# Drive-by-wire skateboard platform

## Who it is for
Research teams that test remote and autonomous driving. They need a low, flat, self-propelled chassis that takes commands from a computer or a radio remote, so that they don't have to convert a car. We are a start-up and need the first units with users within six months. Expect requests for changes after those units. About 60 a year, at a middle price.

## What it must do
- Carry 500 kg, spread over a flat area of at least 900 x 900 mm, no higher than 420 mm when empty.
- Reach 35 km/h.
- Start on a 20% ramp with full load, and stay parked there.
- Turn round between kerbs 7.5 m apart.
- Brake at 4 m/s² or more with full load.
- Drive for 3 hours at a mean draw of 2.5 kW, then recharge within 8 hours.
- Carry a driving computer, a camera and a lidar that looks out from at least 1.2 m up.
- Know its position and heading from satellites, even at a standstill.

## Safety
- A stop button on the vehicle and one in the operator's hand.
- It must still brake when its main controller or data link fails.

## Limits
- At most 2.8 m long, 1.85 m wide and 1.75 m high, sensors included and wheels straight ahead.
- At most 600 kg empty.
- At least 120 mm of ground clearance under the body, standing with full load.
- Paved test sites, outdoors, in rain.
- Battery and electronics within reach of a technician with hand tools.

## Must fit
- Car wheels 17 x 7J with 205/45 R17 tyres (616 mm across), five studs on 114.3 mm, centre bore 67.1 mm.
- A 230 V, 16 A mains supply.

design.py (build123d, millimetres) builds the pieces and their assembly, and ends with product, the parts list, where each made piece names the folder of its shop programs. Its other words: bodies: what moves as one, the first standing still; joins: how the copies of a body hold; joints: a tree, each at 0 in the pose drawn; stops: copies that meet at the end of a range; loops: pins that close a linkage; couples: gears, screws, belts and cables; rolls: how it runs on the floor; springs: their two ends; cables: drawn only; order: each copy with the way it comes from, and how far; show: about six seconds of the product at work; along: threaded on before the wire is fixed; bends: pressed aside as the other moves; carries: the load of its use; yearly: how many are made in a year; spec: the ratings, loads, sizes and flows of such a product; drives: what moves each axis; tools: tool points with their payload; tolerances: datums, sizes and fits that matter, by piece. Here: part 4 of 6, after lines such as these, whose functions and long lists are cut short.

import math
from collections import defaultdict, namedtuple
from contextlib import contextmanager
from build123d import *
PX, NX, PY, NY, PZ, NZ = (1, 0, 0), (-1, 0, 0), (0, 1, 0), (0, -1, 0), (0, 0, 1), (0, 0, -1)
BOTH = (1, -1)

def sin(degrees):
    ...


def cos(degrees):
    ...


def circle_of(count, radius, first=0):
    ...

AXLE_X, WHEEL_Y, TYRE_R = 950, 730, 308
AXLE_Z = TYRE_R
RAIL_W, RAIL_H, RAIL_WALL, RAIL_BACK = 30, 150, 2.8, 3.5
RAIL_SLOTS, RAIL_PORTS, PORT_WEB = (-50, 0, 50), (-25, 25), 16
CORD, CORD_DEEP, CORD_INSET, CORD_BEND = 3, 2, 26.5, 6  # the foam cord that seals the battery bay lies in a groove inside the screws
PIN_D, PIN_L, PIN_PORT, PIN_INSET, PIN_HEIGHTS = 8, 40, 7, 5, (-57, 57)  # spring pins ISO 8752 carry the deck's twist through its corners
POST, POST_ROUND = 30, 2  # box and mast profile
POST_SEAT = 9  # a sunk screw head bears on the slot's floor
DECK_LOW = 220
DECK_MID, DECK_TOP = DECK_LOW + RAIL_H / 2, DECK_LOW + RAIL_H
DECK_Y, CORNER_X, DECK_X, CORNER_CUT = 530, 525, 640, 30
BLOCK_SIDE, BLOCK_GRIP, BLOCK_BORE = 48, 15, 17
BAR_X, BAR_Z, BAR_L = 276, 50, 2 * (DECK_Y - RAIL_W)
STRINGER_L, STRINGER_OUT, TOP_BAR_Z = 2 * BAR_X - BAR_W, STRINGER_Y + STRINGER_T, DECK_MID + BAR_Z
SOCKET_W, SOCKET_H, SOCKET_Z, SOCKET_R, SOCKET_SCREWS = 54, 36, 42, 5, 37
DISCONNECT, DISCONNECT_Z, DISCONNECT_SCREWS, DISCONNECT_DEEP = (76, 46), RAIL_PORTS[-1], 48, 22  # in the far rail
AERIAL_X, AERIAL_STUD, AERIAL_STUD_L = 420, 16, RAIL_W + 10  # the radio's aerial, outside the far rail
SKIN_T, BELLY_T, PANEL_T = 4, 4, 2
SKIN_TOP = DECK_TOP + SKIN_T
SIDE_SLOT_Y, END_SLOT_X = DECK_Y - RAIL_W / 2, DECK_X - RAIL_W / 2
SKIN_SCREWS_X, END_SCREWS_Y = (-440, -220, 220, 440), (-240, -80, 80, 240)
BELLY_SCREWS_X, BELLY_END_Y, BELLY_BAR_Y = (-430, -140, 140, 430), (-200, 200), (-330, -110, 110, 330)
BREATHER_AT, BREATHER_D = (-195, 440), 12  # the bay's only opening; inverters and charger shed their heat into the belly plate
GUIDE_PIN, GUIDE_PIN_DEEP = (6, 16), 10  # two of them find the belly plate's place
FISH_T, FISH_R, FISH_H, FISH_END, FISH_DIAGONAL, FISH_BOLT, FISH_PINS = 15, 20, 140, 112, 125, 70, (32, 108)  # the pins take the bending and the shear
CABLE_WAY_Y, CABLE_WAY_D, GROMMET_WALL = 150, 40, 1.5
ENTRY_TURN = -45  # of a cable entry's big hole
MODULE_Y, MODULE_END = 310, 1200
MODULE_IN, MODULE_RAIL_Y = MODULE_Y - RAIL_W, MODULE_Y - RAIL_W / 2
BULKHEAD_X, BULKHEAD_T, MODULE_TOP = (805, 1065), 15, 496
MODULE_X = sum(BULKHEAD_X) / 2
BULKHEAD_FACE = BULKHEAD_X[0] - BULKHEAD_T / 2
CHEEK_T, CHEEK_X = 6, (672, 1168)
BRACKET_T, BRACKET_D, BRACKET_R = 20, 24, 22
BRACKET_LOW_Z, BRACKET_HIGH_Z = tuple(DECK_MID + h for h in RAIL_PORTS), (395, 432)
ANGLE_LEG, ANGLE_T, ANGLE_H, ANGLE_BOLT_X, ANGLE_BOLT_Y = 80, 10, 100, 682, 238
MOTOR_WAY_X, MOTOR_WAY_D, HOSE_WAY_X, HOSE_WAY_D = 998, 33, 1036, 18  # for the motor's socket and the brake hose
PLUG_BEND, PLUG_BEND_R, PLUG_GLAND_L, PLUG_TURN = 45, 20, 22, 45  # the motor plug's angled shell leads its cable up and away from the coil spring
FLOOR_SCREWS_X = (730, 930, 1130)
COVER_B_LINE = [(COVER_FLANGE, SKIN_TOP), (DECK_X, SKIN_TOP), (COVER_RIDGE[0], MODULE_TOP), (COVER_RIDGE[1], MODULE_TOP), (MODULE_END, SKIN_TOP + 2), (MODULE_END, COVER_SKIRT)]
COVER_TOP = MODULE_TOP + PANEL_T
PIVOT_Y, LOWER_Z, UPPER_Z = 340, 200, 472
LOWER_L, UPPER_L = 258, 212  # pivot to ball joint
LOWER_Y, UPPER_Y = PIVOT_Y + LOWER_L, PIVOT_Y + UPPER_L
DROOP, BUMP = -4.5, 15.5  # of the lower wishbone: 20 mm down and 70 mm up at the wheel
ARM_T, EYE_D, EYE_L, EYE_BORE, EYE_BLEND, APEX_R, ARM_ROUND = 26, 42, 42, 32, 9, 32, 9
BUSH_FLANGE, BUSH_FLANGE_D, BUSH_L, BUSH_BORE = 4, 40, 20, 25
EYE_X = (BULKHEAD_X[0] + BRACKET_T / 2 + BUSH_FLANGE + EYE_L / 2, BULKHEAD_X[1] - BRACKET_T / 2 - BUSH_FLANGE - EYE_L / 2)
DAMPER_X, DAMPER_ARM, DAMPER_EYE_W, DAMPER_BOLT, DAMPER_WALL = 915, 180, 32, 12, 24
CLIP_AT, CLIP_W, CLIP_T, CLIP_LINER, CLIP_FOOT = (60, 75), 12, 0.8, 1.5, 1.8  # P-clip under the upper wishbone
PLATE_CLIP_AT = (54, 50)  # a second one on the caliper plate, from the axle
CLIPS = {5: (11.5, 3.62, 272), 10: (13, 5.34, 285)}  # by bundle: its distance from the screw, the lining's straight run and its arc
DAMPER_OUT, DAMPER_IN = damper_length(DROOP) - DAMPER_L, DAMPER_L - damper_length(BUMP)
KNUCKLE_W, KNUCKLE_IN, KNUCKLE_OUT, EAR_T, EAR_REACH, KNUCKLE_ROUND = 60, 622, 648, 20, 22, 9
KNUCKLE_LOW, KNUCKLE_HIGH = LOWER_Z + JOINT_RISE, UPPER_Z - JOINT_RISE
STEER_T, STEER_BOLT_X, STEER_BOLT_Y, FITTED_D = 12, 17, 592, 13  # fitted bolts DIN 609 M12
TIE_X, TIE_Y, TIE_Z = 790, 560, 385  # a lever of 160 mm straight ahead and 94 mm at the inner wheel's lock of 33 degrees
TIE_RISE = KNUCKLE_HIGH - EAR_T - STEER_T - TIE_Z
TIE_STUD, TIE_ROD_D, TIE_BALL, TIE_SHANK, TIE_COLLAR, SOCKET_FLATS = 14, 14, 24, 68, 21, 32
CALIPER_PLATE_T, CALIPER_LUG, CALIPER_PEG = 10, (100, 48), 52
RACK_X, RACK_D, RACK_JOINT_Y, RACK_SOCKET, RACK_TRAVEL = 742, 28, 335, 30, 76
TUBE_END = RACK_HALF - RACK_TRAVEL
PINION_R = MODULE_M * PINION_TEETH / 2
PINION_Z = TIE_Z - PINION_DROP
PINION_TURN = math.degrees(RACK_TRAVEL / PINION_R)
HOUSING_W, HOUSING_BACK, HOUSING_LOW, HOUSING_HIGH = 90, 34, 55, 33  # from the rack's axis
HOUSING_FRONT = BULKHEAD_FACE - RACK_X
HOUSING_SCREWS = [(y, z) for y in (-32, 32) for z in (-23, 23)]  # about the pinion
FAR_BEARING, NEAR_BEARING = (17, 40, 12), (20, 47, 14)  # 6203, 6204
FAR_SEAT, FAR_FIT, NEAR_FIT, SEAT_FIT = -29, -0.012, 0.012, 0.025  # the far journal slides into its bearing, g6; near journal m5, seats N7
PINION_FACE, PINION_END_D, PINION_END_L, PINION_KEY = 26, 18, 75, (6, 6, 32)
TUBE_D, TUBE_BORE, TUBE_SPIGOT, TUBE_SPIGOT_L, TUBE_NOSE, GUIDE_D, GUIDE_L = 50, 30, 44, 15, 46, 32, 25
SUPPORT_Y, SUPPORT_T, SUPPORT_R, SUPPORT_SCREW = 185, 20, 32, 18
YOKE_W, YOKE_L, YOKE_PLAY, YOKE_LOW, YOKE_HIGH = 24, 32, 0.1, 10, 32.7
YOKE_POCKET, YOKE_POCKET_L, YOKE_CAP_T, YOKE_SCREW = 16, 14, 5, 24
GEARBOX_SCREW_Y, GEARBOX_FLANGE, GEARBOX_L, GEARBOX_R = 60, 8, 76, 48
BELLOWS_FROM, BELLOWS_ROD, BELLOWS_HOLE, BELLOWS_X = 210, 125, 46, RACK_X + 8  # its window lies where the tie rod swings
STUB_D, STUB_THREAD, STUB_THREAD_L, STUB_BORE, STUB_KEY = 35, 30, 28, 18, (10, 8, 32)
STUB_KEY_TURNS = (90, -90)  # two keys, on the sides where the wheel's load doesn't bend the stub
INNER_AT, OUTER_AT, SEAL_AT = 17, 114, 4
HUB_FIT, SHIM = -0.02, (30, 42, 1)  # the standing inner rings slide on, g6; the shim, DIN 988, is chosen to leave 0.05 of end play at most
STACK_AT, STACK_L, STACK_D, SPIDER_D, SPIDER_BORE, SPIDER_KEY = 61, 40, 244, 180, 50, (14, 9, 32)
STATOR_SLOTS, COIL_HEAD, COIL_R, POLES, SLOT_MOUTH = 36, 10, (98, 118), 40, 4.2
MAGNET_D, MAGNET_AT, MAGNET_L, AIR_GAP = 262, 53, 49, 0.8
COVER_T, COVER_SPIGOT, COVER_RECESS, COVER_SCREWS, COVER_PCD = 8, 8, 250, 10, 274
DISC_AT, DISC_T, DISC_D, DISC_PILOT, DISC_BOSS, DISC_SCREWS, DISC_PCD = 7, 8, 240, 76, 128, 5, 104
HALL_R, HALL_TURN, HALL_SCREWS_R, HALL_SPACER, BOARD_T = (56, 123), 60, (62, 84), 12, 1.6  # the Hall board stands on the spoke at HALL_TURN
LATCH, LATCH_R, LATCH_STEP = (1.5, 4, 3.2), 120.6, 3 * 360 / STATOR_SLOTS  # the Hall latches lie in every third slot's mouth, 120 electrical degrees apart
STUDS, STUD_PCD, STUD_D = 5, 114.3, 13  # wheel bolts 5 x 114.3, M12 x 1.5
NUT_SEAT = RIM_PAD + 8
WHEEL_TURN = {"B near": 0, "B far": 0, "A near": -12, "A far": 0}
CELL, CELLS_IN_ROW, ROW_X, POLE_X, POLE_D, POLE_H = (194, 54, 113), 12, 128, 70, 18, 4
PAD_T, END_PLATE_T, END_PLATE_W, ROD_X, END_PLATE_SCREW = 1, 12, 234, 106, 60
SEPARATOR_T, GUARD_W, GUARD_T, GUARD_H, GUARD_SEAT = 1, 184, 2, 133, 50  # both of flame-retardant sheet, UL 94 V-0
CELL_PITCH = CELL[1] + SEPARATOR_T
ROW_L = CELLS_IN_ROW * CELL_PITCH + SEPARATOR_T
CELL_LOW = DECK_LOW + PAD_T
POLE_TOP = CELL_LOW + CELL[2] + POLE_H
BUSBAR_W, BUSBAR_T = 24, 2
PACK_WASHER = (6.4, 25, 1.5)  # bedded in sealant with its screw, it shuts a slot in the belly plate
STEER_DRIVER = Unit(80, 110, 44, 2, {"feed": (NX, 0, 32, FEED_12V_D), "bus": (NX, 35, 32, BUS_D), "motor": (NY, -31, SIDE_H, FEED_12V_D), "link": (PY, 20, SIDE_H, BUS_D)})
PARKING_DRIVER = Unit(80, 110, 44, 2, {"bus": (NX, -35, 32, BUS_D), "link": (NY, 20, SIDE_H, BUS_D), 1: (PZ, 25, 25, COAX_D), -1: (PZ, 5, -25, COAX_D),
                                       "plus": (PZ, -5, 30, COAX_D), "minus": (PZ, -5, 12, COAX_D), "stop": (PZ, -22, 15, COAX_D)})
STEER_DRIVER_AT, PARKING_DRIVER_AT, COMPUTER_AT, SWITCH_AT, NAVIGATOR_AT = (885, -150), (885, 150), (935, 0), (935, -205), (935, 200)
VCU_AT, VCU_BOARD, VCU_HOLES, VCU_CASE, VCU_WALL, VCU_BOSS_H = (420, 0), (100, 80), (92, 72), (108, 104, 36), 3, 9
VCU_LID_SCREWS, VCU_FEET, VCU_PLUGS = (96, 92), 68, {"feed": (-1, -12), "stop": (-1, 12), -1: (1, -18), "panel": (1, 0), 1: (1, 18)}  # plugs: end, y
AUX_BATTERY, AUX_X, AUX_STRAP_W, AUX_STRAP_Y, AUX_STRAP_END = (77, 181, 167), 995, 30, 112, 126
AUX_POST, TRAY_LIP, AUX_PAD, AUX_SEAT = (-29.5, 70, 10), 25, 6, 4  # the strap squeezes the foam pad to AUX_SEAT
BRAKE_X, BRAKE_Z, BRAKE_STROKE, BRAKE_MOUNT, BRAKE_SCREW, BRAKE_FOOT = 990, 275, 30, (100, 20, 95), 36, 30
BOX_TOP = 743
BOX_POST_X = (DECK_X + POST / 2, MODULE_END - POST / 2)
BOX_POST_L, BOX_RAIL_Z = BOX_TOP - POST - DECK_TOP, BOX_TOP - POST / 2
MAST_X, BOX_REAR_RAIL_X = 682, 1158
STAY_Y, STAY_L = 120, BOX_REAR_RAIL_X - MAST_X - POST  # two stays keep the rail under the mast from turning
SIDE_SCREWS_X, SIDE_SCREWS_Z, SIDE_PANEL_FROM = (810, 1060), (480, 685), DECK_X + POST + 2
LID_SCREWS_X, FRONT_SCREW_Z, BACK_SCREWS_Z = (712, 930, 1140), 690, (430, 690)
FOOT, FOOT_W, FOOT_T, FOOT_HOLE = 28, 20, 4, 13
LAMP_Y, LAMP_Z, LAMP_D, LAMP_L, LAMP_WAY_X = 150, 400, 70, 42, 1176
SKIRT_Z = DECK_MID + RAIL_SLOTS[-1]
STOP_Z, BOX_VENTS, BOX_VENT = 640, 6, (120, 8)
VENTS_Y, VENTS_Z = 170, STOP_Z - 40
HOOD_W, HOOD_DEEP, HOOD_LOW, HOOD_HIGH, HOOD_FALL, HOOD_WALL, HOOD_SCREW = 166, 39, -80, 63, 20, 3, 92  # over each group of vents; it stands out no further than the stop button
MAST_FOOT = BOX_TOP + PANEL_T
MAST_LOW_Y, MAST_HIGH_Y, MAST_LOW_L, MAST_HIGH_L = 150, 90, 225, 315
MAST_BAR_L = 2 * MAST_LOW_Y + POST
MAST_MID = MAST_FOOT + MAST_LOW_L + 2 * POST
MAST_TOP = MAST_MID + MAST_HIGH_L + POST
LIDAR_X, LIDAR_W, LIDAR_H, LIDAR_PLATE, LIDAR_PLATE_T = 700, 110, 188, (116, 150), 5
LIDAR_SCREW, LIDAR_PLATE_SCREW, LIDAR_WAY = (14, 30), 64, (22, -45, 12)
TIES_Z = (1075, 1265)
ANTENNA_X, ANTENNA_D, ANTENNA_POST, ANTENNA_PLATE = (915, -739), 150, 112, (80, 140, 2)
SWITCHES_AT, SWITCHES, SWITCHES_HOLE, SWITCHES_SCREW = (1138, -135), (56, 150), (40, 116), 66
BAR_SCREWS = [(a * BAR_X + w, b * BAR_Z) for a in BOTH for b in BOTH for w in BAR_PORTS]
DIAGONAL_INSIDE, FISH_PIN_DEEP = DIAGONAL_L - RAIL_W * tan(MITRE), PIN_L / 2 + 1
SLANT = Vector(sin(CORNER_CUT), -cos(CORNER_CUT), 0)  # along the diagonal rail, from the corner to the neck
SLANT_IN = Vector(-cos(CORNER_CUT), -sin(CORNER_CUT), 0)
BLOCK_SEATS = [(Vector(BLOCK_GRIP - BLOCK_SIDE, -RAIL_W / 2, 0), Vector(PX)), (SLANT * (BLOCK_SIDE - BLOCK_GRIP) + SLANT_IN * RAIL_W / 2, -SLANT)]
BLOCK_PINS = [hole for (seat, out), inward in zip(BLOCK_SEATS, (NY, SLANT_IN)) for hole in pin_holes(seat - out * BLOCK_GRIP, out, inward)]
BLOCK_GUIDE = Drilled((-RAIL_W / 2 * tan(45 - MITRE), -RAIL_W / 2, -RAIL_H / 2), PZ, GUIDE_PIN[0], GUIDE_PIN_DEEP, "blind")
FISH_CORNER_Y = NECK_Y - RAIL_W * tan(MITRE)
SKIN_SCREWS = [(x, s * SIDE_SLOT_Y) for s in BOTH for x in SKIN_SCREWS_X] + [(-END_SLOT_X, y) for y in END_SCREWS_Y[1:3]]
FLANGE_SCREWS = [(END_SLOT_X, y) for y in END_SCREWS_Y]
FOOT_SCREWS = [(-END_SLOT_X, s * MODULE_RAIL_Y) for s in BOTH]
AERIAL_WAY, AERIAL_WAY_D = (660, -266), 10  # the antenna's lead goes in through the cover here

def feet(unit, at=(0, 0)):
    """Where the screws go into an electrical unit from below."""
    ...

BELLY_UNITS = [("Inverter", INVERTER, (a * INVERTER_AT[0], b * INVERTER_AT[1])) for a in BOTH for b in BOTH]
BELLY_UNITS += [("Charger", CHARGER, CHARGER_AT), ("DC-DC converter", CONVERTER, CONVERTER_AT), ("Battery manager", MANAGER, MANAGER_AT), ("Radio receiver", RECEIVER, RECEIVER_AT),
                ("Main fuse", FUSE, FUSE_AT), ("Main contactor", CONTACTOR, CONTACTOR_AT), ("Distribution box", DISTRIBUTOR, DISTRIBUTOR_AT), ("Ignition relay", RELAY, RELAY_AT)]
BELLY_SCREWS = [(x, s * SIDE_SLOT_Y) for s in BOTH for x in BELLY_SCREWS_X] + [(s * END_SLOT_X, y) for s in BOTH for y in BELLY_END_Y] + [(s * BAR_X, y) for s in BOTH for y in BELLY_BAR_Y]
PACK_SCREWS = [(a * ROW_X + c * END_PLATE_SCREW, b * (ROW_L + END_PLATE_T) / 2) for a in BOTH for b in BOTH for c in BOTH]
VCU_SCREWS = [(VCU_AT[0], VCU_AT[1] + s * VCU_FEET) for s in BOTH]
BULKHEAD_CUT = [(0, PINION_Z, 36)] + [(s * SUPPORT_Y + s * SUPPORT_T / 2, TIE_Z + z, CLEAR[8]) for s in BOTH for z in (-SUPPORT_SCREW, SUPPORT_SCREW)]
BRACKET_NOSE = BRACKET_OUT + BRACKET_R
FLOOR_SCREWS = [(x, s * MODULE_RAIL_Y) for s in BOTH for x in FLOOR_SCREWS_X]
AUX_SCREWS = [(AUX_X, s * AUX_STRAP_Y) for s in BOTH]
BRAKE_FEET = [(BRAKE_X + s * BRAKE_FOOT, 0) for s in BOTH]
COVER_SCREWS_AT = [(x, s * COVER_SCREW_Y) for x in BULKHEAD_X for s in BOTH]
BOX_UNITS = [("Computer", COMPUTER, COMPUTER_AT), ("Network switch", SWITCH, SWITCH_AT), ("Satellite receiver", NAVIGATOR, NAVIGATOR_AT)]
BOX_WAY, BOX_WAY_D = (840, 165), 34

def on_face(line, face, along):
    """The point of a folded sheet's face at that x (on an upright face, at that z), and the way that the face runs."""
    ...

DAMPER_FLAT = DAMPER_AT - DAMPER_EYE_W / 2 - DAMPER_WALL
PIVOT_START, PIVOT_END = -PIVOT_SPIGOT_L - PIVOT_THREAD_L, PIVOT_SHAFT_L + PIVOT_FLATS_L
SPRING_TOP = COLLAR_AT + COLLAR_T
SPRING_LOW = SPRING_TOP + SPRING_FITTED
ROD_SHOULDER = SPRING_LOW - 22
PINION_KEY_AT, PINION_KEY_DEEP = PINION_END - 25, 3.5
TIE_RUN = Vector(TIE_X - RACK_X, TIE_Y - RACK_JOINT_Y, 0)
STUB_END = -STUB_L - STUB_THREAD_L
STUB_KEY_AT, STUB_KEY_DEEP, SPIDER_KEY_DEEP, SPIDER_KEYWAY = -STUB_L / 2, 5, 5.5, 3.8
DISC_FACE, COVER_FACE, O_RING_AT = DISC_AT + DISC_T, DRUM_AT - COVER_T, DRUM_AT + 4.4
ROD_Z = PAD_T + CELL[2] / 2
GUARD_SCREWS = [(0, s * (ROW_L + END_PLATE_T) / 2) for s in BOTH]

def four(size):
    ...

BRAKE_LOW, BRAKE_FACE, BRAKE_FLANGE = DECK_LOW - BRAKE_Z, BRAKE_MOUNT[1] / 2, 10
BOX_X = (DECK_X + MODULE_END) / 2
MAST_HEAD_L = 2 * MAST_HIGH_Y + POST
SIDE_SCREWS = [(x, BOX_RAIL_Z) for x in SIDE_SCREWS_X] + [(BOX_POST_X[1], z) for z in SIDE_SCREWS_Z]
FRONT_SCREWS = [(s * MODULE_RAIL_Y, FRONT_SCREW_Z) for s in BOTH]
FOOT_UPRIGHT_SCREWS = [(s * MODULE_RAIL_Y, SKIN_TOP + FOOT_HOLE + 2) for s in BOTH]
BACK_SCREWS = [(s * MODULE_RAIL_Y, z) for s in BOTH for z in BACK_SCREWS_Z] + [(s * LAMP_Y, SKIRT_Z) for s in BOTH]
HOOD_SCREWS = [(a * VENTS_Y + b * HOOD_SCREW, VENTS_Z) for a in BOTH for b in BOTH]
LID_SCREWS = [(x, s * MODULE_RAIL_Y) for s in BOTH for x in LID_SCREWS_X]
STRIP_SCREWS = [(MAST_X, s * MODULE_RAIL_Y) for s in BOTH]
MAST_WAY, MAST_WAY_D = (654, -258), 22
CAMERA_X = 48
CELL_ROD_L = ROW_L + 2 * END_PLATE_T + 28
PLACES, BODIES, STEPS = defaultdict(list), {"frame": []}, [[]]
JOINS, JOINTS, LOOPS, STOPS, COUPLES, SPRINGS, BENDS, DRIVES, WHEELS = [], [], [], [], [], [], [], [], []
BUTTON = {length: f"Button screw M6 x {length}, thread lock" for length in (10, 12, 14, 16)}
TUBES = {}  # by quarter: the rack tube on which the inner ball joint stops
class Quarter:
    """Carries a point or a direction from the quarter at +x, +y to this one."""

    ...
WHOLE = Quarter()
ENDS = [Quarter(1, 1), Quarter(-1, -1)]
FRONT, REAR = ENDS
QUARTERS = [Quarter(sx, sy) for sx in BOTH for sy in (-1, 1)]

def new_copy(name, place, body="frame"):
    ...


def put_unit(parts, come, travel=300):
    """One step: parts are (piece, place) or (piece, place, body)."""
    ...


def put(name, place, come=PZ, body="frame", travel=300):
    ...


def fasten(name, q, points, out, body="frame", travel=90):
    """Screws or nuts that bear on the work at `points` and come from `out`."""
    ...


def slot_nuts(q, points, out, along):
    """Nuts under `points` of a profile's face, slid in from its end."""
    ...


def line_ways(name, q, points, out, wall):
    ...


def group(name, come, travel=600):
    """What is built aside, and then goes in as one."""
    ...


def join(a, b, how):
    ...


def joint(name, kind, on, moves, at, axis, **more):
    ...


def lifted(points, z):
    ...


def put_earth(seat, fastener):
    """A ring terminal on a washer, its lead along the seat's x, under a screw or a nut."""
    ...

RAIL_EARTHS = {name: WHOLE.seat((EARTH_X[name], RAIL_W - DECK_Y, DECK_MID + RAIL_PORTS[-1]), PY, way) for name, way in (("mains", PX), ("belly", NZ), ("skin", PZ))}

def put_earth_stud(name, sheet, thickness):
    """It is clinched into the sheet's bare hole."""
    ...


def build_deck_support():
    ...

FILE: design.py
def build_deck():
    port_z, rails = [DECK_MID + h for h in RAIL_PORTS], {}
    for s in (-1, 1):
        q = Quarter(-s, s)
        with group(f"side rail {'far' if s > 0 else 'near'}", q(PY)):
            rails[s] = put("Side rail" if s < 0 else "Far side rail", q.seat((0, SIDE_SLOT_Y, DECK_MID), PZ, PX))
            slot_nuts(q, [(x, SIDE_SLOT_Y, DECK_TOP) for x in SKIN_SCREWS_X], PZ, PX)
            slot_nuts(q, [(x, SIDE_SLOT_Y, DECK_LOW) for x in BELLY_SCREWS_X], NZ, PX)
            if s < 0:
                put("Charging socket", q.lay((0, DECK_Y - RAIL_W, DECK_MID + SOCKET_Z), NX, PZ), PY)
                for seat in RAIL_EARTHS.values():
                    put_earth(seat, "Earth screw, thread lock")
            else:
                window = q.lay((0, DECK_Y - RAIL_W, DECK_MID + DISCONNECT_Z), NX, PZ)
                socket = put("Service disconnect", window, NY)
                join(put("Service plug", window, PY), socket, "snap")
                fasten("Radio aerial", WHOLE, [(AERIAL_X, DECK_Y, DECK_MID)], PY)
                fasten("Aerial nut", WHOLE, [(AERIAL_X, DECK_Y - RAIL_W, DECK_MID)], NY)
            fasten("Socket screw, thread lock", q, [(a * (SOCKET_SCREWS if s < 0 else DISCONNECT_SCREWS), DECK_Y - RAIL_W - 4, port_z[-1]) for a in BOTH], NY)
        if s < 0:
            for end in ENDS:
                put("Top cross bar", end.seat((BAR_X, 0, TOP_BAR_Z), PZ, PY), PY)
                with group(f"lower cross bar {end.end}", PY):
                    put("Cross bar", end.seat((BAR_X, 0, DECK_MID - BAR_Z), NZ, PY))
                    slot_nuts(end, [(BAR_X, y, DECK_LOW) for y in BELLY_BAR_Y], NZ, PY)
            build_deck_support()
        fasten("Cross bar screw, thread lock", q, [(x, DECK_Y - RAIL_W + RAIL_BACK, DECK_MID + h) for x, h in BAR_SCREWS], PY)
    corner, neck = Vector(CORNER_X, DECK_Y, DECK_MID), Vector(DECK_X - RAIL_W, FISH_CORNER_Y, DECK_MID)
    for q in QUARTERS:
        with group(f"corner block {q.name}", q(PX)):
            block = put("Corner block", q.lay(corner, PX, PY))
            pins = [put("Spring pin", q.seat(corner + hole.at + Vector(hole.along) * PIN_L / 2, hole.along, PZ), q(-Vector(hole.along))) for hole in BLOCK_PINS]
            if q.sx == q.sy:
                join(put("Guide pin", q.seat(corner + BLOCK_GUIDE.at + (0, 0, GUIDE_PIN_DEEP)), NZ), block, "press")
        fasten("Corner screw, thread lock", q, [corner + BLOCK_SEATS[0][0] + (0, 0, h) for h in RAIL_PORTS], BLOCK_SEATS[0][1])
        diagonal = put("Diagonal rail", q.lay(corner + SLANT * BLOCK_SIDE + SLANT_IN * RAIL_W / 2, SLANT, SLANT_IN), q(SLANT))
        for pin, rail in zip(pins, [rails[q.sy]] * 2 + [diagonal] * 2):
            join(pin, block, "press")
            join(pin, rail, "press")
        fasten("Corner screw, thread lock", q, [corner + BLOCK_SEATS[1][0] + (0, 0, h) for h in RAIL_PORTS], BLOCK_SEATS[1][1])
        fish = put("Fish plate", q.seat(neck, NX, PY), q(SLANT_IN), travel=100)
        fasten("Frame bolt, thread lock", q, [neck - SLANT * FISH_BOLT - SLANT_IN * RAIL_W + (0, 0, h) for h in RAIL_PORTS], -SLANT_IN)
        for pin in fasten("Spring pin", q, [neck - SLANT * along + SLANT_IN * (PIN_L - FISH_PIN_DEEP) + (0, 0, h) for along in FISH_PINS for h in RAIL_PORTS], SLANT_IN, travel=50):
            join(pin, fish, "press")
            join(pin, diagonal, "press")
    for end in ENDS:
        with group(f"end beam {end.end}", end(PX)):
            beam = put("End beam", end.seat((END_SLOT_X, 0, DECK_MID), PZ, PY))
            slot_nuts(WHOLE, lifted([p for p in SKIN_SCREWS + FLANGE_SCREWS + FOOT_SCREWS if p[0] == end.sx * END_SLOT_X], DECK_TOP), PZ, PY)
            slot_nuts(end, [(END_SLOT_X, y, DECK_LOW) for y in BELLY_END_Y], NZ, PY)
            for q, y in ((Quarter(end.sx, 1), CABLE_WAY_Y), (Quarter(end.sx, -1), CABLE_WAY_Y), (end, 0)):
                join(put("Beam grommet", q.seat((DECK_X - RAIL_W, y, DECK_MID), NX, (0, cos(ENTRY_TURN), sin(ENTRY_TURN))), q(NX), travel=90), beam, "press")
        with group(f"axle module {end.end}", end(PX)):
            build_module(end)
        inside = DECK_X - RAIL_W - FISH_T
        fasten("Rail screw, thread lock", end, [(inside, s * MODULE_RAIL_Y, z) for s in BOTH for z in port_z], NX)
        fasten("Angle screw, thread lock", end, [(inside, s * ANGLE_BOLT_Y, z) for s in BOTH for z in port_z], NX)
    for z, out in ((DECK_TOP - CORD_DEEP, PZ), (DECK_LOW + CORD_DEEP, NZ)):
        join(put("Bay seal", WHOLE.seat((0, 0, z), out, PX), out), rails[-1], "glue")


def put_bearing(name, place, come, body):
    """Its inner ring goes with the shaft's body, its outer ring with the housing's."""
    return put_unit([(f"{name} inner ring", place, body[0]), (f"{name} outer ring", place, body[1])], come)


def build_steering_gear(end):
    rack, pinion, middle = f"rack {end.end}", f"pinion {end.end}", (RACK_X, 0, TIE_Z)
    shaft = end.seat((RACK_X, 0, PINION_Z), PX, PZ)
    back = BULKHEAD_FACE + BULKHEAD_T
    with group(f"steering gear {end.end}", end(NX)):
        housing = put("Pinion housing", end.seat(middle, PZ, PX))
        _, far = put_bearing("Pinion end bearing", shaft * Pos(0, 0, FAR_SEAT), end(PX), (pinion, "frame"))
        bar = put("Rack", end.seat(middle, PZ, PX), PY, rack)
        with group(pinion, end(PX)):
            gear = put("Pinion", shaft, end(PX), pinion)
            inner, near = put_bearing("Pinion bearing", shaft * Pos(0, 0, HOUSING_FRONT - NEAR_BEARING[2]), end(PX), (pinion, "frame"))
            join(inner, gear, "press")
        for outer in (far, near):
            join(outer, housing, "press")
        for s in BOTH:
            q = Quarter(end.sx, s)
            with group(f"rack tube {q.name}", q(PY)):
                tube = put("Rack tube", q.seat(middle, PY, PZ))
                join(put("Rack bush", q.seat((RACK_X, TUBE_END - GUIDE_L - 0.5, TIE_Z), PY), q(PY)), tube, "press")
            join(tube, housing, "press")
            put("Rack support", q.lay((RACK_X, SUPPORT_Y + SUPPORT_T / 2, TIE_Z), PX, PZ, SUPPORT_T), q(PY))
            TUBES[q.name] = tube
        put("Rack yoke", end.seat(middle, PZ, PX))
        put("Yoke spring", end.seat((RACK_X, 0, TIE_Z + YOKE_HIGH - YOKE_POCKET_L)))
        put("Yoke cap", end.seat((RACK_X, 0, TIE_Z + HOUSING_HIGH), PZ, PX))
        fasten("Yoke screw, thread lock", end, [(RACK_X, s * YOKE_SCREW, TIE_Z + HOUSING_HIGH + YOKE_CAP_T) for s in BOTH], PZ)
        join(put("Pinion key", end.seat((RACK_X + PINION_KEY_AT, 0, PINION_Z + PINION_END_D / 2 - PINION_KEY_DEEP), PZ, PX), PZ, pinion), gear, "press")
    fasten("Housing screw, thread lock", end, [(back, y, PINION_Z + z) for y, z in HOUSING_SCREWS], PX)
    fasten("Support screw, thread lock", end, [(back, y, z) for y, z, _ in BULKHEAD_CUT[1:]], PX)
    drive = end.seat((back, 0, PINION_Z), PX, PZ)
    motor = put_unit([("Steering gear motor", drive), ("Steering gear motor output", drive, pinion)], end(PX))
    fasten("Gear motor screw, thread lock", end, [(back + GEARBOX_FLANGE, s * GEARBOX_SCREW_Y, PINION_Z) for s in BOTH], PX)
    joint(f"steering {end.end}", "hinge", "frame", pinion, end(RACK_X, 0, PINION_Z), end(PX), range=[-PINION_TURN, PINION_TURN])
    joint(rack, "slide", "frame", rack, end(middle), end(PY), range=[-RACK_TRAVEL, RACK_TRAVEL])
    COUPLES.append({"follows": rack, "drive": f"steering {end.end}", "ratio": -math.radians(PINION_R), "between": [bar, gear]})
    DRIVES.append({"joint": f"steering {end.end}", "by": motor, "rated": 42, "peak": 72, "speed": 335, "brake": False})  # 3.5 and 6 kN, 70 mm/s at the rack


def build_module(end):
    port_z = [DECK_MID + h for h in RAIL_PORTS]
    put("Bulkhead", end.seat((BULKHEAD_FACE, 0, 0), PX, PY))
    build_steering_gear(end)
    for s in BOTH:
        q = Quarter(end.sx, s)
        with group(f"module rail {q.name}", q(PY)):
            right = q.sx * q.sy < 0
            rail = put("Module rail right" if right else "Module rail left", q.seat((DECK_X, MODULE_RAIL_Y, DECK_MID), PZ, PX if right else NX))
            slot_nuts(q, [(x, MODULE_RAIL_Y, DECK_LOW) for x in FLOOR_SCREWS_X], NZ, PX)
            line_ways("Rail grommet", q, [(HOSE_WAY_X, MODULE_IN, DECK_MID)], NY, rail)
            fasten("Motor socket", q, [(MOTOR_WAY_X, MODULE_Y, DECK_MID)], PY)
            fasten("Motor socket nut", q, [(MOTOR_WAY_X, MODULE_IN, DECK_MID)], NY)
            put("Module angle", q.lay((DECK_X, MODULE_IN, DECK_MID), PX, NY), q(NY))
            fasten("Frame bolt, thread lock", q, [(ANGLE_BOLT_X, MODULE_Y, z) for z in port_z], PY)
        if s > 0:
            put("Bulkhead", end.seat((BULKHEAD_X[1] - BULKHEAD_T / 2, 0, 0), PX, PY), q(NY))
            with group(f"nose beam {end.end}", q(NY)):
                put("Nose beam", end.seat((MODULE_END - RAIL_W / 2, 0, DECK_MID), PZ, PY))
                slot_nuts(end, [(MODULE_END, a * LAMP_Y, SKIRT_Z) for a in BOTH], PX, PY)
        fasten("Nose beam screw, thread lock", q, [(MODULE_END - RAIL_W / 2, MODULE_Y, z) for z in port_z], PY)
        put("Cheek", q.lay((MODULE_X, MODULE_Y - CHEEK_T / 2, DECK_TOP), PX, PZ, CHEEK_T), q(PY))
        put_bracket(q, "Inner pivot bracket", BULKHEAD_X[0], q(PY))
    for s in (-1, 1):
        build_corner(Quarter(end.sx, s))


def put_bracket(q, name, x, come):
    put(name, q.lay((x, MODULE_Y, LOWER_Z), PY, PZ), come)
    fasten("Long bracket screw, thread lock", q, [(x, MODULE_Y + BRACKET_NOSE, z) for z in BRACKET_LOW_Z], PY, travel=120)
    fasten("Short bracket screw, thread lock", q, [(x, MODULE_Y + BRACKET_D, z) for z in BRACKET_HIGH_Z], PY)


def put_pivot(q, z):
    put("Pivot shaft", q.seat((BULKHEAD_X[0] + BRACKET_T / 2, PIVOT_Y, z), PX, PY), q(PX), travel=PIVOT_END - PIVOT_START)
    fasten("Pivot nut", q, [(BULKHEAD_X[0] - BRACKET_T / 2, PIVOT_Y, z)], NX, travel=30)


def build_wishbone(q, name, z, length, stud, come):
    """A wishbone with its four bushes and its ball joint, whose stud points along `stud`."""
    body, knuckle = f"{name.lower()} {q.name}", f"knuckle {q.name}"
    with group(body, come):
        arm = put(name, q.lay((AXLE_X, PIVOT_Y, z), PX, PY), PZ, body)
        for s in BOTH:
            for bush in put_unit([("Pivot bush", q.seat((x + s * EYE_L / 2, PIVOT_Y, z), (s, 0, 0)), body) for x in EYE_X], q(s, 0, 0), BUSH_L + 2):
                join(bush, arm, "press")
        ball = q.seat((AXLE_X, PIVOT_Y + length, z), stud)
        housing, *_ = put_unit([("Ball joint housing", ball, body), ("Ball joint stud", ball, knuckle), ("Ball joint boot", ball, knuckle)], come)
        join(housing, arm, "press")
    return body


def stator_place(q):
    return q.seat((AXLE_X, KNUCKLE_OUT, AXLE_Z), PY, PZ)


def rotor_place(q):
    clock = WHEEL_TURN[q.name] - 90
    return Plane(q(AXLE_X, KNUCKLE_OUT, AXLE_Z), z_dir=q(PY), x_dir=(cos(clock), 0, sin(clock))).location


HALL_SEAT = Rot(0, 0, HALL_TURN) * Pos(0, 0, STACK_AT - HALL_SPACER)  # the Hall board's upper face


def build_motor(q):
    knuckle, wheel = f"knuckle {q.name}", f"wheel {q.name}"
    fixed, turning, out, back = stator_place(q), rotor_place(q), q(PY), q(NY)
    up = lambda place, z: place * Pos(0, 0, z)
    key_seat = lambda r, z, angle=0: fixed * Rot(0, 0, angle) * Plane((r, 0, z), x_dir=PZ, z_dir=PX).location
    with group(f"hub motor {q.name}", out):
        shaft = put("Motor shaft", fixed, PZ, knuckle)
        join(put("Spider key", key_seat(SPIDER_BORE / 2 - SPIDER_KEY_DEEP, STACK_AT + STACK_L / 2), PZ, knuckle), shaft, "press")
        spider = put("Stator spider", up(fixed, STACK_AT), out, knuckle)
        stator, hall = up(fixed, STACK_AT) * Rot(0, 0, 180 / STATOR_SLOTS), fixed * HALL_SEAT
        stack, _ = put_unit([("Stator stack", stator, knuckle), ("Stator winding", stator, knuckle)], back)
        latches = put_unit([("Hall latch", hall * Rot(0, 0, k * LATCH_STEP) * Pos(LATCH_R, 0, 0), knuckle) for k in (-1, 0, 1)], back)
        put_unit([("Hall spacer", hall * Pos(r, 0, 0), knuckle) for r in HALL_SCREWS_R], back)
        put("Hall board", up(hall, -BOARD_T), back, knuckle)
        put_unit([("Hall screw, thread lock", hall * Pos(r, 0, -BOARD_T) * Rot(180, 0, 0), knuckle) for r in HALL_SCREWS_R], back)
        with group(f"motor cover {q.name}", back):
            cover = put("Motor cover", turning, PZ, wheel)
            _, inner = put_bearing("Inner wheel bearing", up(fixed, INNER_AT), out, (knuckle, wheel))
            seal = put("Shaft seal", up(turning, SEAL_AT), back, wheel)
            put("Cover O-ring", up(turning, O_RING_AT), out, wheel)
        put("Bearing shim", up(fixed, OUTER_AT - SHIM[2]), out, knuckle)
        with group(f"rotor {q.name}", out):
            drum = put("Motor drum", turning, PZ, wheel)
            for stud in put_unit([("Wheel stud", turning * Pos(x, y, OUTER_AT), wheel) for x, y in circle_of(STUDS, STUD_PCD / 2)], back):
                join(stud, drum, "press")
            _, outer = put_bearing("Outer wheel bearing", up(fixed, OUTER_AT), back, (knuckle, wheel))
            magnets = put("Magnet ring", up(turning, MAGNET_AT), back, wheel)
        put_unit([("Motor cover screw, thread lock", turning * Pos(x, y, COVER_FACE) * Rot(180, 0, 0), wheel) for x, y in circle_of(COVER_SCREWS, COVER_PCD / 2)], back)
        put("Brake disc", up(turning, DISC_AT), back, wheel)
        put_unit([("Disc screw, thread lock", turning * Pos(x, y, DISC_AT) * Rot(180, 0, 0), wheel) for x, y in circle_of(DISC_SCREWS, DISC_PCD / 2)], back)
        join(put("Cable seal", up(fixed, STUB_END) * Rot(180, 0, 0), back, knuckle), shaft, "press")
        for angle in STUB_KEY_TURNS:
            seat = key_seat(STUB_D / 2 - STUB_KEY_DEEP, STUB_KEY_AT, angle)
            join(put("Stub key", seat, tuple(Plane(seat).z_dir), knuckle), shaft, "press")
    for pair in ((spider, shaft), (inner, cover), (outer, drum), (seal, cover)):
        join(*pair, "press")  # the turning outer rings also get retaining compound, so that they don't creep in the hot aluminium
    for pair in ((stack, spider), (magnets, drum), *((latch, stack) for latch in latches)):
        join(*pair, "glue")
    joint(wheel, "hinge", knuckle, wheel, q(AXLE_X, WHEEL_Y, AXLE_Z), PY)
    DRIVES.append({"joint": wheel, "by": [stack, magnets], "rated": 82, "peak": 240, "speed": 2100, "brake": q.end == "A"})  # all four have a service brake; those of end A also park


CLIP_SEAT = Vector(AXLE_X + CLIP_AT[0], PIVOT_Y + CLIP_AT[1], UPPER_Z - ARM_T / 2)
PLATE_CLIP_SEAT = Vector(AXLE_X + PLATE_CLIP_AT[0], KNUCKLE_IN - CALIPER_PLATE_T, AXLE_Z + PLATE_CLIP_AT[1])
BUNDLE = {"B": 5, "A": 10}  # at end A the parking motor's lead runs with the hose


def put_clip(q, seat, out, side, body):
    """A P-clip on its screw at `seat`; the bundle passes on the screw's +x or -x side."""
    d = BUNDLE[q.end]
    place = q.seat(seat + (side * CLIPS[d][0], 0, 0), out, (-side, 0, 0))
    put_unit([(f"Hose clip {d} {part}", place, body) for part in ("band", "lining")], q(out), 30)
    fasten("Clip screw, thread lock", q, [seat + Vector(out) * CLIP_FOOT], out, body, 30)


def motor_plug_place(q):
    return q.seat((MOTOR_WAY_X, MODULE_Y, DECK_MID), PY, (cos(PLUG_TURN), 0, sin(PLUG_TURN)))


def build_corner(q):
    """It is built up on the open axle module, the tie rod first."""
    knuckle, tie, damper, rod, rack = *(f"{link} {q.name}" for link in ("knuckle", "tie rod", "damper", "damper rod")), f"rack {q.end}"
    hub = (AXLE_X, KNUCKLE_OUT, AXLE_Z)
    top_eye, low_eye = Vector(DAMPER_X, PIVOT_Y, UPPER_Z), Vector(DAMPER_X, PIVOT_Y + DAMPER_ARM, LOWER_Z)
    strut, run = (top_eye - low_eye).normalized(), TIE_RUN.normalized()
    inner_ball, outer_ball = Vector(RACK_X, RACK_JOINT_Y, TIE_Z), Vector(TIE_X, TIE_Y, TIE_Z)
    plate_y = KNUCKLE_IN - CALIPER_PLATE_T
    socket, _ = put_unit([("Inner joint socket", q.seat(inner_ball, PY, PX), rack), ("Tie rod", q.seat(inner_ball, run), tie)], q(PY))
    bellows = put("Rack bellows", q.seat(inner_ball, PY, PX), q(run), rack)
    put("Tie rod jam nut", q.seat(outer_ball - run * TIE_SHANK, -run), q(run), tie)
    put_unit([("Tie rod end", q.seat(outer_ball, PZ, run), tie), ("Tie rod stud", q.seat(outer_ball), knuckle), ("Tie rod boot", q.seat(outer_ball), knuckle)], q(run))
    lower = build_wishbone(q, "Lower wishbone", LOWER_Z, LOWER_L, PZ, NZ)
    put("Lower spacer", q.seat((EYE_X[0] + EYE_L / 2 + BUSH_FLANGE, PIVOT_Y, LOWER_Z), PX), NZ)
    put_pivot(q, LOWER_Z)
    with group(f"coil-over {q.name}", PZ):
        hung = q.seat(top_eye, strut, PX)
        *ends, rubber = put_unit([("Damper body", hung, damper), ("Damper rod", hung, rod), ("Bump rubber", hung * Pos(0, 0, -ROD_SHOULDER), rod)], PZ)
        spring = put("Coil spring", hung * Pos(0, 0, -SPRING_LOW), q(strut), damper)
        put("Spring collar", hung, q(strut), damper)
    fasten("Damper screw, thread lock", q, [(AXLE_X + DAMPER_FLAT, low_eye.Y, LOWER_Z)], NX, lower)
    with group(knuckle, PZ):
        put("Knuckle", q.seat(hub, PY, PZ), PZ, knuckle)
        put("Steering arm" if q.sx == q.sy else "Mirrored steering arm", q.seat((TIE_X, TIE_Y, TIE_Z + TIE_RISE), PZ, PX), q(NY), knuckle)
        fasten("Fitted bolt", q, [(AXLE_X + s * STEER_BOLT_X, STEER_BOLT_Y, KNUCKLE_HIGH) for s in BOTH], PZ, knuckle)
        fasten("Steering arm nut", q, [(AXLE_X + s * STEER_BOLT_X, STEER_BOLT_Y, TIE_Z + TIE_RISE) for s in BOTH], NZ, knuckle, 24)
    fasten("Ball joint nut", q, [(AXLE_X, LOWER_Y, KNUCKLE_LOW + EAR_T)], PZ, knuckle, 24)
    fasten("Tie rod nut", q, [(TIE_X, TIE_Y, KNUCKLE_HIGH - EAR_T)], PZ, knuckle)
    upper = build_wishbone(q, "Upper wishbone", UPPER_Z, UPPER_L, NZ, PZ)
    fasten("Ball joint nut", q, [(AXLE_X, UPPER_Y, KNUCKLE_HIGH - EAR_T)], NZ, knuckle, 24)
    put_unit([("Short spacer", q.seat((DAMPER_X - DAMPER_EYE_W / 2, PIVOT_Y, UPPER_Z), NX)), ("Long spacer", q.seat((DAMPER_X + DAMPER_EYE_W / 2, PIVOT_Y, UPPER_Z), PX))], PZ)
    put_pivot(q, UPPER_Z)
    put_bracket(q, "Pivot bracket", BULKHEAD_X[1], [q(40, 0, 0), q(0, 400, 0)])
    put_clip(q, CLIP_SEAT, NZ, 1, upper)
    build_motor(q)
    put("Caliper plate", q.lay((AXLE_X, KNUCKLE_IN - CALIPER_PLATE_T / 2, AXLE_Z), PX, PZ, CALIPER_PLATE_T), q(NY), knuckle, STUB_THREAD_L + 10)
    fasten("Caliper screw, thread lock", q, [(AXLE_X, plate_y, AXLE_Z + CALIPER_PEG)], NY, knuckle, 32)
    fasten("Axle nut", q, [(AXLE_X, plate_y, AXLE_Z)], NY, knuckle, STUB_THREAD_L + 2)
    put("Brake caliper" if q.sx > 0 else "Parking caliper", q.seat(hub, PY, PX), q(PX), knuckle)
    fasten("Caliper screw, thread lock", q, [(AXLE_X + CALIPER_LUG[0], plate_y, AXLE_Z + s * CALIPER_LUG[1]) for s in BOTH], NY, knuckle)
    put_clip(q, PLATE_CLIP_SEAT, NY, -1, knuckle)
    put("Motor plug", motor_plug_place(q), [q(0, 65, 0), q(300, 0, 0)])
    kingpin = (Vector(0, UPPER_Y, UPPER_Z) - Vector(0, LOWER_Y, LOWER_Z)).normalized()
    along = (q.sy, 0, 0)  # about this axis a wishbone rises
    joint(lower, "hinge", "frame", lower, q(AXLE_X, PIVOT_Y, LOWER_Z), along, range=[DROOP, BUMP])
    joint(upper, "hinge", "frame", upper, q(AXLE_X, PIVOT_Y, UPPER_Z), along)
    # The ball joints swing 22 degrees and turn freely; their ranges here are what damper and rack let them use
    joint(knuckle, "ball", lower, knuckle, q(AXLE_X, LOWER_Y, LOWER_Z), q(kingpin), range={"tilt": [-17, 17], "lean": [-17, 17], "turn": [-39, 39]})
    joint(tie, "ball", rack, tie, q(inner_ball), q(run), range={"tilt": [-20, 20], "lean": [-20, 20], "turn": [-8, 8]})
    joint(damper, "hinge", "frame", damper, q(top_eye), along)
    joint(rod, "slide", damper, rod, q(low_eye), q(strut), range=[-DAMPER_OUT, DAMPER_IN])
    LOOPS.extend([{"between": [upper, knuckle], "type": "ball", "at": list(q(AXLE_X, UPPER_Y, UPPER_Z)), "axis": list(q(kingpin))},
                  {"between": [tie, knuckle], "type": "ball", "at": list(q(outer_ball)), "axis": list(PZ)},
                  {"between": [rod, lower], "at": list(q(low_eye)), "axis": list(along)}])
    STOPS.extend([{"joint": lower, "at": DROOP, "between": ends}, {"joint": lower, "at": BUMP, "between": [ends[0], rubber]}])
    STOPS.append({"joint": rack, "at": -RACK_TRAVEL * q.sx * q.sy, "between": [socket, TUBES[q.name]]})
    SPRINGS.append({"copy": spring, "from": [damper, list(q(top_eye - strut * SPRING_TOP))], "to": [rod, list(q(top_eye - strut * SPRING_LOW))]})
    SPRINGS.append({"copy": bellows, "from": ["frame", list(q(RACK_X, BELLOWS_FROM, TIE_Z))], "to": [tie, list(q(inner_ball + run * BELLOWS_ROD))]})
    BENDS.append([rubber, ends[0]])


def put_wheel(q):
    wheel, road = f"wheel {q.name}", rotor_place(q) * Pos(0, 0, WHEEL_Y - KNUCKLE_OUT)
    _, tyre = put_unit([("Rim", road, wheel), ("Tyre", road, wheel)], q(PY))
    put_unit([("Wheel nut", road * Pos(x, y, NUT_SEAT), wheel) for x, y in circle_of(STUDS, STUD_PCD / 2)], q(PY))
    WHEELS.append([wheel, tyre])


def mount_unit(q, name, unit, at, z, sheet, screw):
    """A bought unit on a sheet, screwed from below."""
    facing = -1 if name == "Inverter" and at[0] < 0 else 1  # the inverters' motor sockets face their axle
    put(name, q.seat((*at, z), PZ, (facing, 0, 0)))
    fasten(screw, q, lifted(feet(unit, at), z - sheet), NZ)


def pole(row, cell, side):
    """A terminal of a cell; side 1 is the one toward the middle of the vehicle."""
    return (row * (ROW_X - side * POLE_X), (cell - (CELLS_IN_ROW - 1) / 2) * CELL_PITCH, POLE_TOP)


def aux_post(side):
    """The top of a post of the 12 V battery; side 1 is its plus."""
    return (-AUX_X - AUX_POST[0], side * AUX_POST[1], DECK_LOW + PANEL_T + AUX_SEAT + AUX_BATTERY[2] + AUX_POST[2])


def build_belly():
    under = DECK_LOW - BELLY_T
    with group("belly", NZ):
        belly = put("Belly plate", Pos(0, 0, under))
        put_earth_stud("belly", belly, BELLY_T)
        fasten("Breather", WHOLE, [(*BREATHER_AT, under)], NZ)
        fasten("Breather nut", WHOLE, [(*BREATHER_AT, DECK_LOW)], PZ)
        for row in BOTH:
            join(put("Cell pad", Pos(row * ROW_X, 0, DECK_LOW)), belly, "glue")
            for first in (0, 1):
                put_unit([("Cell", Pos(row * ROW_X, pole(row, k, 0)[1], CELL_LOW) * Rot(0, 0, 180 * first)) for k in range(first, CELLS_IN_ROW, 2)], PZ)
            put_unit([("Cell separator", WHOLE.lay((row * ROW_X, pole(row, k - 0.5, 0)[1], DECK_LOW), PX, PZ, SEPARATOR_T)) for k in range(CELLS_IN_ROW + 1)], PZ)
            put_unit([("End plate", WHOLE.lay((row * ROW_X, s * (ROW_L + END_PLATE_T) / 2, DECK_LOW), PX, PZ, END_PLATE_T)) for s in BOTH], PZ)
            fasten("Cell rod", WHOLE, [(row * ROW_X + s * ROD_X, CELL_ROD_L / 2, DECK_LOW + ROD_Z) for s in BOTH], PY)
            for end in BOTH:
                fasten("Cell rod nut", WHOLE, [(row * ROW_X + s * ROD_X, end * (ROW_L / 2 + END_PLATE_T), DECK_LOW + ROD_Z) for s in BOTH], (0, end, 0))
        fasten("Pack washer", WHOLE, lifted(PACK_SCREWS, under), NZ)
        fasten(BUTTON[16], WHOLE, lifted(PACK_SCREWS, under - PACK_WASHER[2]), NZ)
        put_unit([("Busbar", Pos(*pole(row, k + 0.5, 1 if k % 2 else -1))) for row in BOTH for k in range(CELLS_IN_ROW - 1)], PZ)
        put_unit([("Cable lug", Pos(*pole(row, k, 1)) * Rot(0, 0, turned)) for row in BOTH for k, turned in ((0, 180), (CELLS_IN_ROW - 1, 0))], PZ)
        fasten("Terminal screw, thread lock", WHOLE, [(*pole(row, k, side)[:2], POLE_TOP + BUSBAR_T) for row in BOTH for k in range(CELLS_IN_ROW) for side in BOTH], PZ)
        put_unit([("Terminal guard", Pos(row * ROW_X, 0, DECK_LOW + GUARD_H)) for row in BOTH], PZ)
        fasten("Guard screw", WHOLE, [(row * ROW_X, y, DECK_LOW + GUARD_H + GUARD_T) for row in BOTH for _, y in GUARD_SCREWS], PZ)
        for name, unit, at in BELLY_UNITS:
            mount_unit(WHOLE, name, unit, at, DECK_LOW, BELLY_T, BUTTON[12])
        vcu = lambda size, z: [(VCU_AT[0] + x, VCU_AT[1] + y, DECK_LOW + z) for x, y in four(size)]
        put("Controller case", Pos(*VCU_AT, DECK_LOW))
        fasten(BUTTON[16], WHOLE, lifted(VCU_SCREWS, under), NZ)
        fasten("Lock nut", WHOLE, lifted(VCU_SCREWS, DECK_LOW + 4), PZ)
        put("Controller board", Pos(*VCU_AT, DECK_LOW + VCU_BOSS_H))
        fasten("Controller screw", WHOLE, vcu(VCU_HOLES, VCU_BOSS_H + BOARD_T), PZ)
        put("Controller lid", Pos(*VCU_AT, DECK_LOW + VCU_CASE[2]))
        fasten("Controller screw", WHOLE, vcu(VCU_LID_SCREWS, VCU_CASE[2] + PANEL_T), PZ)
    fasten(BUTTON[12], WHOLE, lifted(BELLY_SCREWS, under), NZ)
    for end in ENDS:
        with group(f"module floor {end.end}", NZ):
            put("Module floor", end.seat((0, 0, under), PZ, PX))
            mount_unit(end, "Steering driver", STEER_DRIVER, STEER_DRIVER_AT, DECK_LOW, BELLY_T, BUTTON[12])
            if end is REAR:
                mount_unit(end, "Parking driver", PARKING_DRIVER, PARKING_DRIVER_AT, DECK_LOW, BELLY_T, BUTTON[12])
                tray = put("Battery tray", end.seat((AUX_X, 0, DECK_LOW), PZ, PX))
                join(put("Battery pad", end.seat((AUX_X, 0, DECK_LOW + PANEL_T), PZ, PX)), tray, "glue")
                battery = put("Auxiliary battery", end.seat((AUX_X, 0, DECK_LOW + PANEL_T + AUX_SEAT), PZ, PX))
                put("Battery strap", end.seat((AUX_X, 0, DECK_LOW + PANEL_T), PZ, PY))
                fasten(BUTTON[16], end, lifted(AUX_SCREWS, under), NZ)
                fasten("Lock nut", end, lifted(AUX_SCREWS, DECK_LOW + 2 * PANEL_T), PZ)
                for name, side in (("Battery fuse", 1), ("Battery clamp", -1)):
                    join(put(name, Pos(*aux_post(side))), battery, "clamp")
            else:
                build_brake_unit()
                fasten(BUTTON[16], end, lifted(BRAKE_FEET, under), NZ)
        fasten(BUTTON[12], end, lifted(FLOOR_SCREWS, under), NZ)

def build_brake_unit():
    place = WHOLE.seat((BRAKE_X, 0, BRAKE_Z), PY, NX)
    with group("brake unit", PZ):
        put("Brake mount", place)
        actuator = put_unit([("Brake actuator", place), ("Brake push rod", place, "brake piston")], NY)
        master = put_unit([("Master cylinder", place), ("Master piston", place, "brake piston"), ("Brake reservoir", place)], PY)
        fasten("Master cylinder screw, thread lock", WHOLE, [(BRAKE_X + s * BRAKE_SCREW, BRAKE_FACE + BRAKE_FLANGE, BRAKE_Z) for s in BOTH], PY)
    joint("brake", "slide", "frame", "brake piston", (BRAKE_X, 0, BRAKE_Z), PY, range=[0, BRAKE_STROKE])
    STOPS.extend([{"joint": "brake", "at": 0, "between": actuator}, {"joint": "brake", "at": BRAKE_STROKE, "between": master[:2]}])
    DRIVES.append({"joint": "brake", "by": actuator, "rated": 2000, "peak": 3500, "speed": 120, "brake": False})  # 9 MPa on the 22.2 mm piston


def put_antenna(x, z, sheet):
    steel = put("Antenna plate", Pos(x, 0, z))
    join(steel, sheet, "glue")
    join(put("Antenna foot", Pos(x, 0, z + ANTENNA_PLATE[2])), steel, "magnet")
    put("Satellite antenna", Pos(x, 0, z + ANTENNA_PLATE[2] + ANTENNA_POST))


def put_caps(bar, length, z):
    for s in BOTH:
        join(put("Profile cap", REAR.seat((MAST_X, s * length / 2, z), (0, s, 0), PZ), REAR(0, s, 0), travel=30), bar, "press")


def build_box():
    q, sides = REAR, [Quarter(-1, s) for s in BOTH]
    with group("rear cover", PZ):
        line_ways("Cover grommet", q, [(*BOX_WAY, COVER_TOP)], PZ, put("Rear cover", q.seat((0, 0, 0), PZ, PX)))
        for name, unit, at in BOX_UNITS:
            mount_unit(q, name, unit, at, COVER_TOP, PANEL_T, BUTTON[10])
    fasten(BUTTON[12], q, lifted(COVER_SCREWS_AT, COVER_TOP), PZ)
    with group("box frame", PZ):
        for side in sides:
            with group(f"box side {side.name}", side(PY)):
                put("Box side rail", WHOLE.seat(side(BOX_X, MODULE_RAIL_Y, BOX_RAIL_Z), PZ, (-side.sy, 0, 0)))
                slot_nuts(side, [(x, MODULE_RAIL_Y, BOX_TOP) for x in (MAST_X, *LID_SCREWS_X)], PZ, PX)
                slot_nuts(side, [(x, MODULE_Y, BOX_RAIL_Z) for x in SIDE_SCREWS_X], PY, PX)
                put_unit([("Box post", side.seat((x, MODULE_RAIL_Y, DECK_TOP + BOX_POST_L / 2), PX, PZ)) for x in BOX_POST_X], NZ)
                fasten("Profile screw, thread lock", side, [(x, MODULE_RAIL_Y, BOX_TOP - POST_SEAT) for x in BOX_POST_X], PZ)
                slot_nuts(side, [(DECK_X, MODULE_RAIL_Y, screws[0][1]) for screws in (FRONT_SCREWS, FOOT_UPRIGHT_SCREWS)], NX, NZ)
                slot_nuts(side, [(BOX_POST_X[1], MODULE_Y, z) for z in SIDE_SCREWS_Z], PY, NZ)
                slot_nuts(side, [(MODULE_END, MODULE_RAIL_Y, z) for z in BACK_SCREWS_Z], PX, NZ)
            if side is sides[0]:
                put_unit([("Box cross rail", q.seat((x, 0, BOX_RAIL_Z), PZ, way)) for x, way in ((MAST_X, NY), (BOX_REAR_RAIL_X, PY))], side(NY))
            fasten("Profile screw, thread lock", side, [(x, MODULE_Y - POST_SEAT, BOX_RAIL_Z) for x in (MAST_X, BOX_REAR_RAIL_X)], PY)
        put_unit([("Box stay", q.seat(((MAST_X + BOX_REAR_RAIL_X) / 2, s * STAY_Y, BOX_RAIL_Z), PZ, PX)) for s in BOTH], PZ)
        for x, out in ((MAST_X, -1), (BOX_REAR_RAIL_X, 1)):
            fasten("Profile screw, thread lock", q, [(x + out * (POST / 2 - POST_SEAT), s * STAY_Y, BOX_RAIL_Z) for s in BOTH], (out, 0, 0))
        strip = put("Mast strip", q.seat((0, 0, BOX_TOP), PZ, PX))
        fasten(BUTTON[10], q, lifted(STRIP_SCREWS, MAST_FOOT), PZ)
        line_ways("Lid grommet", q, [(*MAST_WAY, MAST_FOOT)], PZ, strip)
        put_caps(put("Mast foot", q.seat((MAST_X, 0, MAST_FOOT + POST / 2), PZ, PY)), MAST_BAR_L, MAST_FOOT + POST / 2)
        put_unit([("Mast post", q.seat((MAST_X, s * MAST_LOW_Y, MAST_FOOT + POST + MAST_LOW_L / 2), PX, PZ)) for s in BOTH], PZ)
        fasten("Mast screw, thread lock", q, [(MAST_X, s * MAST_LOW_Y, BOX_TOP - POST + POST_SEAT) for s in BOTH], NZ)
    put("Box front panel", q.lay((DECK_X - PANEL_T / 2, 0, 0), PY, PZ, PANEL_T), q(NX))
    fasten(BUTTON[10], q, [(DECK_X - PANEL_T, y, z) for y, z in FRONT_SCREWS], NX)
    put_unit([("Corner bracket", q.seat((DECK_X - PANEL_T, y, SKIN_TOP), PZ, NX)) for _, y in FOOT_SCREWS], q(NX))
    fasten(BUTTON[16], WHOLE, lifted(FOOT_SCREWS, SKIN_TOP + FOOT_T), PZ)
    fasten(BUTTON[14], q, [(DECK_X - PANEL_T - FOOT_T, y, z) for y, z in FOOT_UPRIGHT_SCREWS], NX)
    with group("back panel", q(PX)):
        put("Box back panel", q.lay((MODULE_END + PANEL_T / 2, 0, 0), PY, PZ, PANEL_T))
        button = q.seat((MODULE_END + PANEL_T, 0, STOP_Z), PX)
        put_unit([("Stop button body", button), ("Stop button head", button)], q(PX))
        put("Stop button nut", button, q(NX))
        put("Stop button contacts", button, q(NX))
        put_unit([("Vent hood", q.lay((MODULE_END + PANEL_T, s * VENTS_Y, VENTS_Z), PY, PZ)) for s in BOTH], q(PX))
        fasten(BUTTON[14], q, [(MODULE_END + PANEL_T + HOOD_WALL, y, z) for y, z in HOOD_SCREWS], PX)
        fasten("Lock nut", q, [(MODULE_END, y, z) for y, z in HOOD_SCREWS], NX)
    fasten(BUTTON[10], q, [(MODULE_END + PANEL_T, y, z) for y, z in BACK_SCREWS], PX)
    for side in sides:
        put("Box side panel", side.lay((0, MODULE_Y + PANEL_T / 2, 0), PX, PZ, PANEL_T), [side(0, 8, 0), (0, 0, BOX_TOP - DECK_TOP)])
        fasten(BUTTON[10], side, [(x, MODULE_Y + PANEL_T, z) for x, z in SIDE_SCREWS], PY)
    with group("mast head", PZ):
        put_caps(put("Mast bar", q.seat((MAST_X, 0, MAST_MID - POST / 2), PZ, PY)), MAST_BAR_L, MAST_MID - POST / 2)
        _, far = put_unit([("Mast upright", q.seat((MAST_X, s * MAST_HIGH_Y, MAST_MID + MAST_HIGH_L / 2), PX, PZ)) for s in BOTH], PZ)
        fasten("Profile screw, thread lock", q, [(MAST_X, s * MAST_HIGH_Y, MAST_MID - POST + POST_SEAT) for s in BOTH], NZ)
        head = put("Mast head", q.seat((MAST_X, 0, MAST_TOP - POST / 2), PZ, PY))
        slot_nuts(q, [(MAST_X, s * LIDAR_PLATE_SCREW, MAST_TOP) for s in BOTH], PZ, PY)
        put_caps(head, MAST_HEAD_L, MAST_TOP - POST / 2)
        fasten("Profile screw, thread lock", q, [(MAST_X, s * MAST_HIGH_Y, MAST_TOP - POST_SEAT) for s in BOTH], PZ)
    fasten("Profile screw, thread lock", q, [(MAST_X, s * MAST_LOW_Y, MAST_MID - POST_SEAT) for s in BOTH], PZ)
    top = MAST_TOP + LIDAR_PLATE_T
    with group("sensor head", PZ):
        put("Lidar plate", q.seat((LIDAR_X, 0, MAST_TOP), PZ, PX))
        put("Lidar", q.seat((LIDAR_X, 0, top), PZ, PX))
        fasten(BUTTON[12], q, [(LIDAR_X + LIDAR_SCREW[0], s * LIDAR_SCREW[1], MAST_TOP) for s in BOTH], NZ)
        put("Camera", q.seat((LIDAR_X + CAMERA_X, 0, MAST_TOP), PZ, PX), NZ)
        fasten(BUTTON[12], q, [(LIDAR_X + CAMERA_X, s * LIDAR_PLATE_SCREW, top) for s in BOTH], PZ)
    fasten(BUTTON[12], q, [(MAST_X, s * LIDAR_PLATE_SCREW, top) for s in BOTH], PZ)
    ties = [new_copy("Cable tie", q.seat((MAST_X, -MAST_HIGH_Y, z), PZ, PX)) for z in TIES_Z]
    STEPS[-1].append({"put": ties, "in_place": "tied"})
    for tie in ties:
        join(tie, far, "tie")
    with group("lid", [(0, 0, 20), q(300, 0, 0)]):
        put_antenna(ANTENNA_X[1], MAST_FOOT, put("Box lid", q.seat((0, 0, BOX_TOP), PZ, PX)))
    fasten(BUTTON[10], q, lifted(LID_SCREWS, MAST_FOOT), PZ)


SMALL_WAYS = [(1, *AERIAL_WAY)] + [(3, LAMP_WAY_X, s * LAMP_Y) for s in BOTH]


def on_cover(face, x, y):
    """A point on the outside of the front cover, the way that the face runs, and the way out."""
    point, way = on_face(COVER_B_LINE, face, x)
    out = way.cross(Vector(PY))
    return point + out * PANEL_T + (0, y, 0), way, out


def build_front_cover():
    with group("front cover", PZ):
        cover = put("Front cover", Pos(0, 0, 0))
        for face, x, y in SMALL_WAYS:
            point, _, out = on_cover(face, x, y)
            line_ways("Lead grommet", WHOLE, [point], out, cover)
        middle, way, out = on_cover(3, *SWITCHES_AT)
        put("Switch panel", WHOLE.seat(middle, out, way), tuple(out))
        fasten("Switch panel screw", WHOLE, [middle + out * 3 + (0, s * SWITCHES_SCREW, 0) for s in BOTH], out)
    fasten(BUTTON[12], WHOLE, lifted(COVER_SCREWS_AT, COVER_TOP), PZ)
    fasten(BUTTON[14], WHOLE, lifted(FLANGE_SCREWS, SKIN_TOP + PANEL_T), PZ)
    for s in BOTH:
        lamp = WHOLE.seat((MODULE_END + PANEL_T, s * LAMP_Y, SKIRT_Z), PX, PZ)
        put_unit([("Lamp", lamp), ("Lamp lens", lamp)], PX)
    fasten(BUTTON[12], WHOLE, [(MODULE_END + PANEL_T + 2, s * LAMP_Y, SKIRT_Z) for s in BOTH], PX)
    put_antenna(ANTENNA_X[0], COVER_TOP, cover)
